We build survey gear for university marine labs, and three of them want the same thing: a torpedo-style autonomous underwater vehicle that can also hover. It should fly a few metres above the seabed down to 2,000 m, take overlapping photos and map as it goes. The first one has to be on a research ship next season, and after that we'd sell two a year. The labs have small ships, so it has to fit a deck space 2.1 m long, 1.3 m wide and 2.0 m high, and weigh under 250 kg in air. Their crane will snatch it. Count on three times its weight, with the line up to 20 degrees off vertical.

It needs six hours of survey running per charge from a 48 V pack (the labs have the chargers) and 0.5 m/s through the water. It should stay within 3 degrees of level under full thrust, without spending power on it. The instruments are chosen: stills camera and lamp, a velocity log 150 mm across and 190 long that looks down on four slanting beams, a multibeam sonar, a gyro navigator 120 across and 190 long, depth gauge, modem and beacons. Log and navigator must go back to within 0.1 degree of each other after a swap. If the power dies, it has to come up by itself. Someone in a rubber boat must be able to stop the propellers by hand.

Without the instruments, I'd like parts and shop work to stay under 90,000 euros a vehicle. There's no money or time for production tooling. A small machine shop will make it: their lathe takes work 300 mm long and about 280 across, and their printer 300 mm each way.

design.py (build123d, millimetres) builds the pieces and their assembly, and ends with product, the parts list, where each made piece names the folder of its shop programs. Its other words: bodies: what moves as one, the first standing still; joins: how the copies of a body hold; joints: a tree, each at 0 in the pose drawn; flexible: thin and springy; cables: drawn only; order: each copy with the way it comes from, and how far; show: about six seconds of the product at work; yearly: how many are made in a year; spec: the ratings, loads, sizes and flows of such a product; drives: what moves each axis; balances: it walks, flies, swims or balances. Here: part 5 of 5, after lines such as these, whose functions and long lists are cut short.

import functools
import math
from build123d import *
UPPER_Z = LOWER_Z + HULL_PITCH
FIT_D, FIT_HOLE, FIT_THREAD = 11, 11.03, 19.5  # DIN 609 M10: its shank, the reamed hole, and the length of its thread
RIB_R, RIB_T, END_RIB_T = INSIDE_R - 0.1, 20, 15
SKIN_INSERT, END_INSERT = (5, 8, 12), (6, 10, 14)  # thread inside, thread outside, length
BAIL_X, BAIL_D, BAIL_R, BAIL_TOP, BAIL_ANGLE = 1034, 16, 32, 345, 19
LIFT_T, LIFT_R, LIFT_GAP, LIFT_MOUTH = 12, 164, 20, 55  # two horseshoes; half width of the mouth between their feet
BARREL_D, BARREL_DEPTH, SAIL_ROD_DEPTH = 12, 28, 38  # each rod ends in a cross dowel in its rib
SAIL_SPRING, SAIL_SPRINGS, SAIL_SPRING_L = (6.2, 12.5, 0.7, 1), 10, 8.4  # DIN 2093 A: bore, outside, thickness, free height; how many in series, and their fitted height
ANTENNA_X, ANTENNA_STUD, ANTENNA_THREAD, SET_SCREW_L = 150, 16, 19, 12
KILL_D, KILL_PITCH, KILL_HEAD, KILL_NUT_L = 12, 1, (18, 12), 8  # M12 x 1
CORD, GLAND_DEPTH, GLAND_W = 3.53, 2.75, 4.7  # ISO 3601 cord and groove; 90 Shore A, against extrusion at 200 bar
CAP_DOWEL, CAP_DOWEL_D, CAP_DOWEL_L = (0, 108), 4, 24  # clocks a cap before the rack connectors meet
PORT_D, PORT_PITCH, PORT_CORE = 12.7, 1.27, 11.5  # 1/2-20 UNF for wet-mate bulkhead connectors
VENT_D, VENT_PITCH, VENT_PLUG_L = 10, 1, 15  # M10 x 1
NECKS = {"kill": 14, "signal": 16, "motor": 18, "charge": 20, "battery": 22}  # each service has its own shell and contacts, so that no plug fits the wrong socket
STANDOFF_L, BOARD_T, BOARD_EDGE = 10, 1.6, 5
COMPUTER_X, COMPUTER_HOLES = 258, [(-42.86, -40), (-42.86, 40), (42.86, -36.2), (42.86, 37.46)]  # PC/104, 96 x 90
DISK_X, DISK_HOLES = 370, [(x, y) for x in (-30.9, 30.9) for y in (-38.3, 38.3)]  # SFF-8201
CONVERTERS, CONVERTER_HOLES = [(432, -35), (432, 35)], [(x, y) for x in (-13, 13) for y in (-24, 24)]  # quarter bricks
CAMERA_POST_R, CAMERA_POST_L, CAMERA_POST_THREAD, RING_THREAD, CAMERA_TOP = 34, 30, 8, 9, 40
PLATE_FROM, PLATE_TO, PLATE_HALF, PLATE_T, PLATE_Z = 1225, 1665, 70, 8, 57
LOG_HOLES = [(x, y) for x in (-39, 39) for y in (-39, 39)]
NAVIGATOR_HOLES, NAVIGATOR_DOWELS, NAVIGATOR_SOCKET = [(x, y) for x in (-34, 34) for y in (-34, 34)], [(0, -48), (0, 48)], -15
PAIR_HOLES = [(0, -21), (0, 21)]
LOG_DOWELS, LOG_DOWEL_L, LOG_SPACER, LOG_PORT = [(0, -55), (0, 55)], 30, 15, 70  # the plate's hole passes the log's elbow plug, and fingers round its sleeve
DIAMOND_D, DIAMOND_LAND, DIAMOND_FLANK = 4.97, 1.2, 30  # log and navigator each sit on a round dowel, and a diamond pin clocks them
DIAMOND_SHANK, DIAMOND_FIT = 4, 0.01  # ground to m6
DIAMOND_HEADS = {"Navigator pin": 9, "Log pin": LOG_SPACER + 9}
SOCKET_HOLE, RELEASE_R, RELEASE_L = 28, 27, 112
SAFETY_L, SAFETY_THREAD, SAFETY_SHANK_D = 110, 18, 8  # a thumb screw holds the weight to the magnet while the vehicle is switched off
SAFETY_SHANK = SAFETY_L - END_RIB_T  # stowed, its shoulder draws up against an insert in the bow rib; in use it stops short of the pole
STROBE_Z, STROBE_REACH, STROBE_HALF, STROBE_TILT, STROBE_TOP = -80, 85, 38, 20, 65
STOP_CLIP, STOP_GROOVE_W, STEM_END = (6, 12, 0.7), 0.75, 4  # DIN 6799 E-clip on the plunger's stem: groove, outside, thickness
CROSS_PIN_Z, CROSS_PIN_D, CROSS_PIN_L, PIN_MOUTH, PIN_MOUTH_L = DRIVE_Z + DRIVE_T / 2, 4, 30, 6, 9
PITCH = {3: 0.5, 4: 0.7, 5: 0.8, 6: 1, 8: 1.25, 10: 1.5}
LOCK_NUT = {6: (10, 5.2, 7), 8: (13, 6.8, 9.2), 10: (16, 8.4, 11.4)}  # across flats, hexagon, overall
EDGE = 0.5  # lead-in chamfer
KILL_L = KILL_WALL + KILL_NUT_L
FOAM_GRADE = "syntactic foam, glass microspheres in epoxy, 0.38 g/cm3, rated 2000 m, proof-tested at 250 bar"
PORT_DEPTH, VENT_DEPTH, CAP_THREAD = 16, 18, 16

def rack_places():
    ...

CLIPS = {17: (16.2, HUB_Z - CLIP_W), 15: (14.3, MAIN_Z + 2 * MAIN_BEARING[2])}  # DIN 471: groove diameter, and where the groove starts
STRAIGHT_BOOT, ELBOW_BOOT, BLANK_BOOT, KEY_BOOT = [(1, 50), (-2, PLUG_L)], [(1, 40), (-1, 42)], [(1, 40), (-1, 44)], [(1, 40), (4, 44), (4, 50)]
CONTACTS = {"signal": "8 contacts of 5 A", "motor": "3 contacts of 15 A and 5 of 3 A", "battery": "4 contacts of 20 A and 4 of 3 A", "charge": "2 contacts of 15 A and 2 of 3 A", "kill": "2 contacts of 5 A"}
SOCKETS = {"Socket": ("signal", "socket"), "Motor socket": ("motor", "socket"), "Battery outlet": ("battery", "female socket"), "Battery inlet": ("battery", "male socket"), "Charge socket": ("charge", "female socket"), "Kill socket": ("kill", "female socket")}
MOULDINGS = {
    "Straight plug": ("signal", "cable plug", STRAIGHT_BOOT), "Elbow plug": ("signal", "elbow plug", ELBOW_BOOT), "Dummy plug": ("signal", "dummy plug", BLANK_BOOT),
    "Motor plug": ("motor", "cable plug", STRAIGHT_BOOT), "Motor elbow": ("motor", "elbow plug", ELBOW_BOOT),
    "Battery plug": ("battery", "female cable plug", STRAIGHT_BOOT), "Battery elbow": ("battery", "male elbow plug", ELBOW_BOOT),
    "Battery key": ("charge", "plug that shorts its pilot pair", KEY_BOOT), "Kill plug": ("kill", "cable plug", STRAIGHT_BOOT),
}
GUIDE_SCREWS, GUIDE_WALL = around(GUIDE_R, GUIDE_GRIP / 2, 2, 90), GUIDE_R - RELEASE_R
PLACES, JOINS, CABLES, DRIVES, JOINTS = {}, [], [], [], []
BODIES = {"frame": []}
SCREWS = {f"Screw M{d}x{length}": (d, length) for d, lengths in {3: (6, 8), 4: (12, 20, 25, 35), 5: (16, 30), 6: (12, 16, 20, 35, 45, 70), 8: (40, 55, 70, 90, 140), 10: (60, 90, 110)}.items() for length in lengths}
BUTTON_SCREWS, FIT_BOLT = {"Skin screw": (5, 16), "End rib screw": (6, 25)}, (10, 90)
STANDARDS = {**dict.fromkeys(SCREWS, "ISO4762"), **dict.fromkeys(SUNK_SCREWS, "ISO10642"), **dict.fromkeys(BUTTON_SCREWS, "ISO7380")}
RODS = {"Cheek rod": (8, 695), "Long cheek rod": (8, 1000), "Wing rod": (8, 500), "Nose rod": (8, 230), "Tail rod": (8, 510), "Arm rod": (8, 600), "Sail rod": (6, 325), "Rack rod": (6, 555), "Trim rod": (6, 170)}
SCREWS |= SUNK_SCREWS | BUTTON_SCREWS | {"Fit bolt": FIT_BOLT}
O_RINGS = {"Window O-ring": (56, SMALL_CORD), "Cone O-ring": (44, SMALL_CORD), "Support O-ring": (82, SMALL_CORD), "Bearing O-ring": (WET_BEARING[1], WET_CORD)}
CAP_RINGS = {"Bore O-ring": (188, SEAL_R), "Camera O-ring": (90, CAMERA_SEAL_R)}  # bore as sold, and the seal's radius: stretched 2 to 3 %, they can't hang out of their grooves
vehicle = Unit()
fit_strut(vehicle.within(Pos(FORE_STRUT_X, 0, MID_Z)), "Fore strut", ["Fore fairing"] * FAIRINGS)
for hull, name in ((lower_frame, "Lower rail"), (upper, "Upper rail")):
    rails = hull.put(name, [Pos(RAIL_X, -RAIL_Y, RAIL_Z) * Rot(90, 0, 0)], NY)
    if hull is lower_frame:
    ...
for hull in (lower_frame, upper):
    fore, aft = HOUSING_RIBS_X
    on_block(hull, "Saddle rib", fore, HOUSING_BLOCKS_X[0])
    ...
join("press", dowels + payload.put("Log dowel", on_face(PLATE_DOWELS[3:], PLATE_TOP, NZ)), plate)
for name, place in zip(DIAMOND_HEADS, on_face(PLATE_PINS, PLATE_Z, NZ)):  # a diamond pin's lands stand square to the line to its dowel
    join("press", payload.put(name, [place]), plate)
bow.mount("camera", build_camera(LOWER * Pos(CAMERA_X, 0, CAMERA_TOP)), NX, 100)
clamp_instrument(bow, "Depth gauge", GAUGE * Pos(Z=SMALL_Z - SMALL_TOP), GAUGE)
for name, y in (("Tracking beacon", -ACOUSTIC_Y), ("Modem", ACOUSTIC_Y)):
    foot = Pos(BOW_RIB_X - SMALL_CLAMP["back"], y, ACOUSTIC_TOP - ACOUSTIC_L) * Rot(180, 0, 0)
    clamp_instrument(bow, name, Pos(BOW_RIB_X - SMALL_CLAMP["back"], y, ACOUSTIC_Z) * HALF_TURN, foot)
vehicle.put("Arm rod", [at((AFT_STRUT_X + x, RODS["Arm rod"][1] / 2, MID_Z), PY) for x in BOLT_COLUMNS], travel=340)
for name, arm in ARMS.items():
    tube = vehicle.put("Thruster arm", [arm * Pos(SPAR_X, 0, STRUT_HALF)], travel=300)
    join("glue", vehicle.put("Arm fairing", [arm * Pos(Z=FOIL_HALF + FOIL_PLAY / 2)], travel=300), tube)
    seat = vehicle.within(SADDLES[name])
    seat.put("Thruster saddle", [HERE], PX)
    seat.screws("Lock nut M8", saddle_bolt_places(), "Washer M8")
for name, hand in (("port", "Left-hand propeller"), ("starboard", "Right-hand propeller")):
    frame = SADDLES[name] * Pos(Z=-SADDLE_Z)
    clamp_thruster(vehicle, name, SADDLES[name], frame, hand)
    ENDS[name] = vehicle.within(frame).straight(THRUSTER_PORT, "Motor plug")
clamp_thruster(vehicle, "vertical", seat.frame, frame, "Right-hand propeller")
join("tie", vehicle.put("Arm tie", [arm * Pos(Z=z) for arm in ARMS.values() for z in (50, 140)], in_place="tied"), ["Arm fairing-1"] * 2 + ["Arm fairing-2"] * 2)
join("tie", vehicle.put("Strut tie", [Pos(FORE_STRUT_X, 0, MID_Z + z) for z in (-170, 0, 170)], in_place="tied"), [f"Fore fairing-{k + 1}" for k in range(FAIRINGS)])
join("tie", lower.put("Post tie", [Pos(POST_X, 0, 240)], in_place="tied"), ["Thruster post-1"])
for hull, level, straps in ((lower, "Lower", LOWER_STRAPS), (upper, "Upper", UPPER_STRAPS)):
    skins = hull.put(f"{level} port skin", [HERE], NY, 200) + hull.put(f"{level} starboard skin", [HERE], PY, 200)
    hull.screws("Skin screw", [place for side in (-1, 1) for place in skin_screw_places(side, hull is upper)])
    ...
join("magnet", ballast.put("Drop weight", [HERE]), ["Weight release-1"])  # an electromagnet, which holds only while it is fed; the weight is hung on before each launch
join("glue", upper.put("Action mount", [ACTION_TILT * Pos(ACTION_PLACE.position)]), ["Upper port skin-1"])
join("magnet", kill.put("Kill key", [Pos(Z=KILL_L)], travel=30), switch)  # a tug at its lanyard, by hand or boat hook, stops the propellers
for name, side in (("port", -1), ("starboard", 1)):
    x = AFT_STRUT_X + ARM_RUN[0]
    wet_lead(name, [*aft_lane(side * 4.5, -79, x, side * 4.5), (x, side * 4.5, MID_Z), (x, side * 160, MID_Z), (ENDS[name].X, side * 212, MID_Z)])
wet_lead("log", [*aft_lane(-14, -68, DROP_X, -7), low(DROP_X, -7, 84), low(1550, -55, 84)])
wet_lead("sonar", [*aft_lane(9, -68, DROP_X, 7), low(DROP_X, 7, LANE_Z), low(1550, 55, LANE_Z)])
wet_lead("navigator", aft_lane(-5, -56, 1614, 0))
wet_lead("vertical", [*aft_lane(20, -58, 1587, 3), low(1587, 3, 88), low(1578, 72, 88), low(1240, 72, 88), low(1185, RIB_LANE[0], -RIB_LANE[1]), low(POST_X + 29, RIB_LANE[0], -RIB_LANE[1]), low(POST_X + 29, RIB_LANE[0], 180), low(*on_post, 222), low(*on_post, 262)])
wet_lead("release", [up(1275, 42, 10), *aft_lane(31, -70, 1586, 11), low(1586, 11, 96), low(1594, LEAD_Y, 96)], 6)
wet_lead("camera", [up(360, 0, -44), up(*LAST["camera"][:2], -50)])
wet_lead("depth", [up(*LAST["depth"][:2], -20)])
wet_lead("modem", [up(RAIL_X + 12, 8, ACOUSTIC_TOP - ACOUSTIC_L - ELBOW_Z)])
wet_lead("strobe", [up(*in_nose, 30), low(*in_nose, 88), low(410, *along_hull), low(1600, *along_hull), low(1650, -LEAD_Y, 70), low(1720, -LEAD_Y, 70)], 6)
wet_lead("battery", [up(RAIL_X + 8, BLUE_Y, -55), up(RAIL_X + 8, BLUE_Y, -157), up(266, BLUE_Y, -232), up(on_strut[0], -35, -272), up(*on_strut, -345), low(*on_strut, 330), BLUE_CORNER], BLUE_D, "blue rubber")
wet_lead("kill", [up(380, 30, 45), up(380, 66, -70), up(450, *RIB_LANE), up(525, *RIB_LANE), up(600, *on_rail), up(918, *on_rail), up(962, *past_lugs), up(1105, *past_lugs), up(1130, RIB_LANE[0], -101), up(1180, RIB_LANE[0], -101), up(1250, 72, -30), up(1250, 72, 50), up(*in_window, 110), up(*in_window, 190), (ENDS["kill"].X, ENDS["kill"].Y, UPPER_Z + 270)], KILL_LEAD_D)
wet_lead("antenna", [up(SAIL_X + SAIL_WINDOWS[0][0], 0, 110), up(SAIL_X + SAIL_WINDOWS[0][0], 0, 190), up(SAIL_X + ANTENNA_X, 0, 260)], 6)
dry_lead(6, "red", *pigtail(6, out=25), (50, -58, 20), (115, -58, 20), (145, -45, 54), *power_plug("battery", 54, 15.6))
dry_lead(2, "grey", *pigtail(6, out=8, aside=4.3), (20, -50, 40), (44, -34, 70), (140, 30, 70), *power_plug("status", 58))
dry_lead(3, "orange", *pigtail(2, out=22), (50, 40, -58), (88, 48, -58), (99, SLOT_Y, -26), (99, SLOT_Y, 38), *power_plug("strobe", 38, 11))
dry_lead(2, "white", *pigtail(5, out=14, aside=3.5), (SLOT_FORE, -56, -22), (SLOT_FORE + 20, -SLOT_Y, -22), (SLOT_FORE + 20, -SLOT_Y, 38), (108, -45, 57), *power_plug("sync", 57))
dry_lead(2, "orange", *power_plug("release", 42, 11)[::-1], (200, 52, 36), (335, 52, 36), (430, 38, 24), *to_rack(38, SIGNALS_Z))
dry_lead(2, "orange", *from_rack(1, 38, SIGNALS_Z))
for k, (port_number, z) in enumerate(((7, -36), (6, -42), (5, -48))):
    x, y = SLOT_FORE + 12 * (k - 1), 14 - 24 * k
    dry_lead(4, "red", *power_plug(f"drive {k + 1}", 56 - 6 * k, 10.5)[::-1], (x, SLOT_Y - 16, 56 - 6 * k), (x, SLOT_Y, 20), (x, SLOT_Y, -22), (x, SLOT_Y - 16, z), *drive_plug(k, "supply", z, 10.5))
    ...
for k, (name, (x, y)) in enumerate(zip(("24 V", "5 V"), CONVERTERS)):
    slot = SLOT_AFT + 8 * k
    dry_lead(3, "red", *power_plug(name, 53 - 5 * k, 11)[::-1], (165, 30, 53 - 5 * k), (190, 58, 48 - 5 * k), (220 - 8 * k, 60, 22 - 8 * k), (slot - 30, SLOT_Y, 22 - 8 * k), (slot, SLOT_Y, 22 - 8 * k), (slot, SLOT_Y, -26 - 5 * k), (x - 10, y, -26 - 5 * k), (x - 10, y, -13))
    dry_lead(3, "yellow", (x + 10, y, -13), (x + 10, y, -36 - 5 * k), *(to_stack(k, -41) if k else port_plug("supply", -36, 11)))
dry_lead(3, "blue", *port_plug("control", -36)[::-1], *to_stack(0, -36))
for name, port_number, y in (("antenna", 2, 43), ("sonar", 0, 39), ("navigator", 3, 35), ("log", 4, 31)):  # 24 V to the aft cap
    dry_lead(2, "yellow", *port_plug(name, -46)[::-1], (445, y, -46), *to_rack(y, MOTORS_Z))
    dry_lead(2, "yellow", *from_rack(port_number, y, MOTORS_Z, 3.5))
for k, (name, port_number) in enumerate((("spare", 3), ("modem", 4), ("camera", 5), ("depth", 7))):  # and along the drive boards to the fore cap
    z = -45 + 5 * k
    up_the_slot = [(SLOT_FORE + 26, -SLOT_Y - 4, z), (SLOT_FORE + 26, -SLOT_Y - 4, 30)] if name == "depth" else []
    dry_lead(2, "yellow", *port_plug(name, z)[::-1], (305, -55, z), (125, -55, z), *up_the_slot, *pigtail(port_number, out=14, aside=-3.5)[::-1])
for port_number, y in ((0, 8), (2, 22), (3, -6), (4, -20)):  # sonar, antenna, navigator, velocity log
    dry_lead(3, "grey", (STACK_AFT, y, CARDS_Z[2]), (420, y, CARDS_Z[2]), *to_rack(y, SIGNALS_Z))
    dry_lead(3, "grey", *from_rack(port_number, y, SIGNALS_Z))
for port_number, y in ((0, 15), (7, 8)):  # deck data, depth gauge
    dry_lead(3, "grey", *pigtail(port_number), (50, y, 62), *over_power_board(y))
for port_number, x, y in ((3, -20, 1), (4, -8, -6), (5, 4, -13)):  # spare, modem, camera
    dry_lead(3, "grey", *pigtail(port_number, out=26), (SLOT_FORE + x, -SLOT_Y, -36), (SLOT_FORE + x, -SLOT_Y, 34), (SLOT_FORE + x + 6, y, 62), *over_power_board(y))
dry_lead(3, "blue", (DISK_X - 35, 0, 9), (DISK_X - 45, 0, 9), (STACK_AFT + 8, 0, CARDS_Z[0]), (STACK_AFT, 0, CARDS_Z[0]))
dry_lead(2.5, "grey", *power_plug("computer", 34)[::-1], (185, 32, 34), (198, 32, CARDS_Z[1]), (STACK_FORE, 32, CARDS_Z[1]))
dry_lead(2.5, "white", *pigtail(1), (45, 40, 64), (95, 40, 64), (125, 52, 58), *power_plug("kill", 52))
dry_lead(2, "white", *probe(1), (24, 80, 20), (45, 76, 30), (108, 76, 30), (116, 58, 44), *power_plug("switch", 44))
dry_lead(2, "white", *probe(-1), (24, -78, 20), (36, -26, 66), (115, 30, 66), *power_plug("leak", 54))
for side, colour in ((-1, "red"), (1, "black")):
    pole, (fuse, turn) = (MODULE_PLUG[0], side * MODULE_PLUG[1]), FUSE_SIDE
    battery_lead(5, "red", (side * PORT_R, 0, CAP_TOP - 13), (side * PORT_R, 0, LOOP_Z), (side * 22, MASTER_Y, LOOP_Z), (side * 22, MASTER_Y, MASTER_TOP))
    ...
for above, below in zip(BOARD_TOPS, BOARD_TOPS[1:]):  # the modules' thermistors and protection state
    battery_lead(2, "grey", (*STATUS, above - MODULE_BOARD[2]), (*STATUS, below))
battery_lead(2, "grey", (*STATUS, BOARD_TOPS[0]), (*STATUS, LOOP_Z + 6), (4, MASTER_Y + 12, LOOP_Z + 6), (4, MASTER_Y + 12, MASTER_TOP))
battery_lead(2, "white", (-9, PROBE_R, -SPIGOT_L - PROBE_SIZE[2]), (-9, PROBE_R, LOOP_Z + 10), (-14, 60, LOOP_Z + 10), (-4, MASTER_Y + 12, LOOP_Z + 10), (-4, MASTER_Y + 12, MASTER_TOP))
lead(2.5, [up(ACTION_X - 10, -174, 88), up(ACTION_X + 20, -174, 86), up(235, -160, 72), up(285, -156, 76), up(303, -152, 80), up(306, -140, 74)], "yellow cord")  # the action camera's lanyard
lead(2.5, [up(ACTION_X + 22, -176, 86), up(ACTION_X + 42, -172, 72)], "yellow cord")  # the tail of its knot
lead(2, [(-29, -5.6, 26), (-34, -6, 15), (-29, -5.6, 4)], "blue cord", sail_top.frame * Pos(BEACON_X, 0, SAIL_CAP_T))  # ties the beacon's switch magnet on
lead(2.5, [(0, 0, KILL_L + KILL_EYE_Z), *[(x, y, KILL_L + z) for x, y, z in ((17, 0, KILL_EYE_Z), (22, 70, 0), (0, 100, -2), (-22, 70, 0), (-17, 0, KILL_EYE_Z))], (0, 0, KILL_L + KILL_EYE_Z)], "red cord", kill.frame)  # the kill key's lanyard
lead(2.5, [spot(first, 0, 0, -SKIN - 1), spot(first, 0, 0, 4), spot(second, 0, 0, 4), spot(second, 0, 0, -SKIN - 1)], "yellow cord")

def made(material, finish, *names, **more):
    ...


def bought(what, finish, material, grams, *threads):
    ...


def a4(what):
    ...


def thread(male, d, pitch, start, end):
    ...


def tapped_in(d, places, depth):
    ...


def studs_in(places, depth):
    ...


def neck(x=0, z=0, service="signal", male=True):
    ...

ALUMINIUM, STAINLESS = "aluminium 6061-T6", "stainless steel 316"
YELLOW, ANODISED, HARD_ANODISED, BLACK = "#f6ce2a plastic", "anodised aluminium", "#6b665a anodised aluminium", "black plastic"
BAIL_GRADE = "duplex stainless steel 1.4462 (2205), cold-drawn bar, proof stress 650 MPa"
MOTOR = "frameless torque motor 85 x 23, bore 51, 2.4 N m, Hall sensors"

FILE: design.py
PORT_THREAD, VENT_THREAD = thread(True, PORT_D, PORT_PITCH, (0, 0, 0), (0, 0, -13)), thread(True, VENT_D, VENT_PITCH, (0, 0, 0), (0, 0, -VENT_PLUG_L))

product = {
    "name": "Autonomous underwater vehicle",
    "yearly": 2,
    "pieces": {
        **made("ASA", YELLOW, "Upper port skin", "Upper starboard skin", "Lower port skin", "Lower starboard skin", inside="#a8660a plastic"),
        **made("PETG", "#f0c010 paint", "Sail"),
        **made("ASA", "#f0c010 paint", "Sail cap"),
        **made(STAINLESS, "stainless steel", "Lifting bail", grade=BAIL_GRADE),  # a snatch of three times the weight, 20 degrees fore or aft, gives 530 MPa, and 200 in the frames; the duplex bar is worked like 316
        **made(STAINLESS, "stainless steel", "Strobe yoke", "Shaft", "Drive plate"),
        **made("PETG", "#8d8a84 paint", "Fore fairing", "Arm fairing"),
        **made("PETG", "#c4bdb0 paint", "Aft fairing", "Middle fairing"),
        **made(ALUMINIUM, ANODISED, "Fore strut", "Aft strut", "Thruster arm", "Thruster post", "Post plate", "Upper rail", "Lower rail", "Rail block", "Lift block", "Lift lug", "Hanger", "Lift frame", "Navigation plate", "Tray", "Tray foot", "End disc", "Thruster saddle", "Saddle cap"),
        **made("HDPE", "white plastic", "End rib", "Housing rib", "Saddle rib", "Sail rib", "Camera saddle", "Camera clamp"),
        **made("foam", "#b8741c plastic", "Foam slab", "Bow slab", "Foam cheek", "Full cheek", "Short cheek", "Lift cheek", "Bow cheek", "Foam wing", "Thin wing", "Foam disc", "Nose foam", "Tail foam", grade=FOAM_GRADE),
        **made(ALUMINIUM, HARD_ANODISED, "Housing tube", "Housing coupler", "Main cap", "Blind cap", "Camera tube", "Camera cap", "Port cap"),
        **made(ALUMINIUM, HARD_ANODISED, "Battery cap", threads=studs_in(rack_places(), CAP_THREAD)),
        **made("acetal (POM)", "black plastic", "Instrument saddle", "Instrument clamp", "Window ring", "Compensator dome", "Plunger", "Spinner", "Rack runner", "Weight guide"),
        **made("mild steel S235", "zinc steel", "Drop weight"),
        **made("FR4", "green plastic", "Power board", "Drive board", "Port board"),
        **made(ALUMINIUM, "black anodised", "Motor housing", "Output cone", "Rear support"),
        **made(ALUMINIUM, "aluminium", "Rotor hub"),
        **made("stainless steel 304", "stainless steel", "Compensator spring", "Ejector spring"),
        "Hull strap": {**bought("polyester webbing strap 13 x 1.5", "#d9c52b fabric", "fabric", 18), "flexible": True},
        "Strap buckle": bought("spring cam buckle, a clip for 13 mm webbing", "stainless steel", STAINLESS, 22),
        "Beacon": bought("satellite beacon with flasher, own cells, rated 2000 m", "stainless steel", "titanium", 650),
        "Antenna": bought("potted GPS and radio antenna with lead, 24 V 2 W, rated 2000 m", BLACK, "polyurethane", 130, thread(True, 8, 1.25, (0, 0, 0), (0, 0, ANTENNA_STUD))),
        "Kill switch": bought("potted reed switch with lead, normally open, 100 V 0.5 A, M12 x 1, with a keeper in its end, rated 2000 m", BLACK, "stainless steel 430 keeper, potted in acetal and epoxy", 14, thread(True, KILL_D, KILL_PITCH, (0, 0, 0), (0, 0, KILL_L))),
        "Kill cup": bought("knurled cup nut M12 x 1 for a magnet key", BLACK, "acetal (POM)", 10, thread(False, KILL_D, KILL_PITCH, (0, 0, 0), (0, 0, KILL_NUT_L - EDGE))),
        "Kill key": bought("magnet key with lanyard eye, sealed, pulls off with 20 N", "red plastic", "neodymium magnet in polyurethane", 24),
        "Action camera": bought("action camera in its dive case, own cell", "#2b2b2d plastic", "PC", 150),
        "Action mount": bought("adhesive action camera mount with buckle", BLACK, "PC", 17, thread(False, 5, 0.8, (-7.5, 0, 0), (-4.5, 0, 0))),
        "Thumb screw": bought("action camera thumb screw M5", BLACK, "stainless steel and PC", 8, thread(True, 5, 0.8, (0, 0, -12), (0, 0, -15))),
        "Stator": bought(MOTOR, "steel", "laminated silicon steel", 290.6),
        "Windings": bought(MOTOR, "copper", "copper, potted", 170),
        "Hall board": bought(MOTOR, "green", "copper wire in ptfe, glass-epoxy board", 3.52),
        "Rotor": bought(MOTOR, "nickel", "steel ring with neodymium magnets", 191.2),
        "Seal head": bought("mechanical face seal for a 15 mm shaft, sprung carbon head on a rubber bellows", "stainless steel", STAINLESS, 22),
        "Seal seat": bought("ceramic seat 28 x 7 of a mechanical face seal, in its rubber cup", "white plastic", "alumina", 10),
        "Diaphragm": bought("rolling diaphragm 60 x 24, flanged, fabric-reinforced", "black rubber", "rubber NBR", 9),
        "Right-hand propeller": bought("carbon propeller 400 x 300, three blades, right-hand", "#1c1c1e plastic", "carbon composite", 160),
        "Left-hand propeller": bought("carbon propeller 400 x 300, three blades, left-hand", "#1c1c1e plastic", "carbon composite", 160),
        **{f"Bearing {size} {ring}": {"bought": f"BEARING {size}"} for size in (6002, 6001) for ring in ("inner", "outer")},
        **{f"Bearing 6902 {ring}": {"bought": "BEARING 6902", "material": "zirconia ceramic", "finish": "white plastic"} for ring in ("inner", "outer")},
        **{f"Circlip {d}": bought(f"shaft circlip DIN 471 {d} x 1, groove {CLIPS[d][0]} x 1.1", "blackened spring steel", "spring steel", 0.8) for d in CLIPS},
        "Stop clip": a4(f"DIN6799 {STOP_CLIP[0]}"),
        "Hub key": bought("parallel key DIN6885 A 5 x 5 x 20", "stainless steel", STAINLESS, 3.7),
        "Cross pin": bought(f"grooved pin ISO8740 {CROSS_PIN_D} x {CROSS_PIN_L}", "stainless steel", STAINLESS, 3),
        "Drive pin": a4("ISO2338 4x16"),
        "Plate dowel": a4("ISO2338 5x16"),
        "Log dowel": a4(f"ISO2338 5x{LOG_DOWEL_L}"),
        **{name: bought(f"diamond locating pin, shank {DIAMOND_SHANK} m6 x {PLATE_T}, head {DIAMOND_D} x {head}", "stainless steel", STAINLESS, round(0.8 + 0.1 * head, 1)) for name, head in DIAMOND_HEADS.items()},
        "Cap dowel": a4(f"ISO2338 {CAP_DOWEL_D}x{CAP_DOWEL_L}"),
        **{name: {"bought": f"ORING {bore}x{cord}", "material": "rubber NBR"} for name, (bore, cord) in O_RINGS.items()},
        **{name: {"bought": f"ORING {bore}x{CORD}", "material": "rubber NBR"} for name, (bore, _) in CAP_RINGS.items()},
        **{name: bought(f"wet-mate bulkhead {what} with face O-ring, keyed, shell {NECKS[service]}, {CONTACTS[service]}, 1/2-20 UNF", "stainless steel", STAINLESS, 3 * NECKS[service], PORT_THREAD, neck(service=service)) for name, (service, what) in SOCKETS.items()},
        **{name: bought(f"wet-mate {what}, keyed, shell {NECKS[service]}, {CONTACTS[service]}, with locking sleeve", "red plastic" if boot is KEY_BOOT else BLACK, "neoprene and acetal", round(NECKS[service] * (2.5 if boot in (STRAIGHT_BOOT, ELBOW_BOOT) else 1.5)), neck(service=service, male=False)) for name, (service, what, boot) in MOULDINGS.items()},
        "Port plug": bought("screw plug M10x1 with face O-ring, hexagon socket 5", "stainless steel", STAINLESS, 12, VENT_THREAD),
        "Relief valve": bought("pressure relief valve M10x1 with face O-ring, opens at 0.7 bar, rated 6000 m", "stainless steel", STAINLESS, 24, VENT_THREAD),
        "Fill valve": bought("self-sealing oil fill nipple M10x1 with check valve, face O-ring and cap", "stainless steel", STAINLESS, 24, VENT_THREAD),
        "Rack plug": bought("blind-mating drawer plug, floating, 9 contacts of 15 A and 32 of 3 A", BLACK, "PBT-GF30", 45),
        "Rack socket": bought("blind-mating drawer socket, 9 contacts of 15 A and 32 of 3 A", BLACK, "PBT-GF30", 45),
        "Fuse holder": bought("fuse holder with fuse 25 A 58 V", BLACK, "PA6-GF30", 20),
        "Battery switch": bought("potted battery manager for 13S, 48 V 30 A: solid-state main switch with pilot loop, charging diode, earth-leak and leak-probe inputs, RS-485", BLACK, "epoxy on an aluminium base", 55),
        "Battery module": bought("lithium-ion battery module 13S2P 21700, 5 Ah cells, 48 V 10 Ah, with protection and thermistor", "#2f6fb5 plastic", "cells in glass-epoxy frames", 2000),
        "Computer": bought("PC/104 stack, 5 V 15 W: computer with digital outputs, serial card and network switch", "green plastic", "FR4", 330, *tapped_in(3, COMPUTER_HOLES, 7)),
        "Disk": bought("solid-state disk 2.5 inch, 5 V 3 W", BLACK, ALUMINIUM, 80, *tapped_in(3, DISK_HOLES, 6)),
        "Converter": bought("quarter-brick DC converter, 48 V in, 100 W", "aluminium", ALUMINIUM, 70, *tapped_in(3, CONVERTER_HOLES, 6)),  # the first gives 24 V and the second 5 V, in like cases
        **{name: bought(f"male-female hexagon standoff M3 x {length} + 6, 5.5 across flats, brass", "brass", "brass", round(0.223 * length, 2), thread(True, 3, 0.5, (0, 0, -0.75), (0, 0, -6)), thread(False, 3, 0.5, (0, 0, length), (0, 0, length - 6))) for name, length in (("Board standoff", STANDOFF_L), ("Camera standoff", CAMERA_POST_L))},
        "Magnet switch": bought("potted reed switch with lead, 5 V, self-adhesive", BLACK, "epoxy", 3),
        "Leak probe": bought("sponge-tipped leak probe with lead, 5 V, self-adhesive", "red plastic", "epoxy", 2),
        "Rack spacer": bought("aluminium spacer 6.4 x 12 x 55", "aluminium", ALUMINIUM, 12),
        "Still camera": bought("machine vision camera with 8 mm lens, 24 V 5 W", BLACK, ALUMINIUM, 320),
        "Window": bought("sapphire window 70 x 18", "clear", "sapphire", 276),
        "Velocity log": bought("Doppler velocity log 1200 kHz, 24 V 8 W, rated 3000 m", "#27499a paint", ALUMINIUM, 5200, neck(), *tapped_in(6, LOG_HOLES, -14)),
        "Log spacer": bought("aluminium spacer 6.4 x 16 x 15, anodised", ANODISED, ALUMINIUM, 7),
        "Sonar": bought("multibeam sonar 260 kHz, 24 V 5 W, rated 3000 m", BLACK, ALUMINIUM, 1400, neck(), *tapped_in(6, PAIR_HOLES, -14)),
        "Navigator": bought("inertial navigator with fibre-optic gyros, 24 V 14 W, rated 3000 m", "#8a8f96 paint", "titanium", 3900, neck(NAVIGATOR_SOCKET), *tapped_in(6, NAVIGATOR_HOLES, -14)),
        "Weight release": bought("holding magnet, oil-filled, 48 V 3 W, 300 N", "stainless steel", "stainless steel 430", 900, neck(), *tapped_in(6, PAIR_HOLES, -14), thread(False, 6, 1, (0, 0, -RELEASE_L), (0, 0, SAFETY_THREAD - RELEASE_L))),
        "Safety screw": bought(f"knurled shoulder thumb screw {SAFETY_SHANK_D} x {SAFETY_SHANK}, M6 x {END_RIB_T}", "stainless steel", STAINLESS, 75, thread(True, 6, 1, (0, 0, -SAFETY_SHANK), (0, 0, -SAFETY_L))),
        "Depth gauge": bought("quartz depth sensor 2000 m, 24 V 0.4 W", "stainless steel", STAINLESS, 800, neck()),
        "Modem": bought("acoustic modem with transducer, 24 V 10 W, rated 2000 m", BLACK, ALUMINIUM, 500, neck()),
        "Tracking beacon": bought("acoustic tracking beacon with 37.5 kHz pinger and reserve cells, rated 2000 m", "orange paint", ALUMINIUM, 550),
        "Strobe": bought("LED strobe lamp, 48 V 30 W mean, rated 3000 m", BLACK, ALUMINIUM, 800, neck(z=STROBE_TOP), *[thread(False, 6, 1, (0, side * STROBE_HALF, 0), (0, side * (STROBE_HALF - 12), 0)) for side in (-1, 1)]),
        "Anode": bought("zinc disc anode 40 x 10", "zinc", "zinc", 80),
        "Small anode": bought("zinc disc anode 26 x 9", "zinc", "zinc", 30),
        **{name: bought(f"threaded insert M{outside} x {length} with M{inside} inside, slotted", "stainless steel", STAINLESS, grams, *[thread(d == outside, d, PITCH[d], (0, 0, 0), (0, 0, -length)) for d in (outside, inside)]) for name, (inside, outside, length), grams in (("Rib insert", SKIN_INSERT, 2.6), ("End rib insert", END_INSERT, 5))},
        "Cross dowel": bought(f"cross dowel barrel nut M6, {BARREL_D} x {RIB_T}, slotted", "stainless steel", STAINLESS, 15, thread(False, 6, PITCH[6], (0, -BARREL_D / 2, RIB_T / 2), (0, BARREL_D / 2, RIB_T / 2))),
        "Sail spring": bought(f"{SAIL_SPRINGS} disc springs DIN 2093 A, 12.5 x 6.2 x 0.7, in series: free height {SAIL_SPRINGS * SAIL_SPRING[3]}, fitted {SAIL_SPRING_L}", "stainless steel", STAINLESS, 5),
        "Trim weight": bought("lead trim weight 100 x 30 x 22", "dark grey paint", "lead", 715),
        "Frame spacer": bought(f"aluminium spacer 6.4 x 16 x {LIFT_GAP}, anodised", ANODISED, ALUMINIUM, 9),
        "Bail spacer": bought("nylon washer 10.5 x 20 x 2", "white plastic", "PA6", 0.5),
        **{name: bought("cable tie 4.8 mm", BLACK, "PA6", 2) for name in ("Arm tie", "Strut tie", "Post tie")},
        "Fit bolt": bought(f"hexagon fit bolt DIN 609 M10 x {FIT_BOLT[1]}, shank {FIT_D} k6", "stainless steel", STAINLESS, 76, thread(True, 10, PITCH[10], (0, 0, FIT_THREAD - FIT_BOLT[1]), (0, 0, -FIT_BOLT[1]))),
        "Spinner screw": bought("socket cap screw M5 x 30 with nylon locking patch, DIN 267-28", "stainless steel", STAINLESS, 6, thread(True, 5, PITCH[5], (0, 0, 0), (0, 0, -30))),
        "Beacon set screw": a4(f"ISO4026 M6x{SET_SCREW_L}"),
        "Guide set screw": a4(f"ISO4026 M3x{GUIDE_WALL}"),
        "Wide washer": bought("large washer ISO7093 M6, 18 x 1.6", "stainless steel", STAINLESS, 2.8),
        "Large washer": bought("large washer ISO7093 M8, 24 x 2", "stainless steel", STAINLESS, 6.3),
        **{f"Washer M{d}": a4(f"ISO7089 M{d}") for d in (6, 8)},
        **{f"Lock nut M{d}": a4(f"ISO7040 M{d}") for d in LOCK_NUT},
        **{name: a4(f"ROD M{d}x{length}") for name, (d, length) in RODS.items()},
        **{name: a4("{} M{}x{}".format(standard, *SCREWS[name])) for name, standard in STANDARDS.items()},
    },
    "bodies": BODIES,
    "joins": JOINS,
    "joints": JOINTS,
    "drives": DRIVES,
    "balances": True,  # it swims; on deck it hangs from its bail or stands in the ship's cradle
    "cables": CABLES,
    "order": vehicle.steps,
    "show": [
        {"move": {"vertical": -720}, "seconds": 1.5, "steady": True},
        {"move": {"port": 900, "starboard": -900, "vertical": -900}, "seconds": 2, "steady": True},
        {"light": True, "seconds": 0.5},
        {"move": {"port": 1440, "starboard": -360, "vertical": -1080}, "seconds": 1.5, "steady": True},
        {"move": {"vertical": -360}, "seconds": 1.5, "steady": True},
    ],
    "spec": {
        "grams": 200000,
        "size": [1900, None, 1750],
        "volts": 48,
        "watts": 450,  # at full thrust; a survey takes about 300
        "run_hours": 6,
        "loads": [  # on the crane: three times its weight, straight up and on a line that slants 20 degrees fore or to the side
            {"on": "Lifting bail-1", "newtons": 6500, "way": way, "at": [BAIL_X, 0, UPPER_Z + BAIL_TOP - BAIL_D]} for way in ([0, 0, 1], [-0.34, 0, 0.94], [0, 0.34, 0.94])
        ],
    },
}
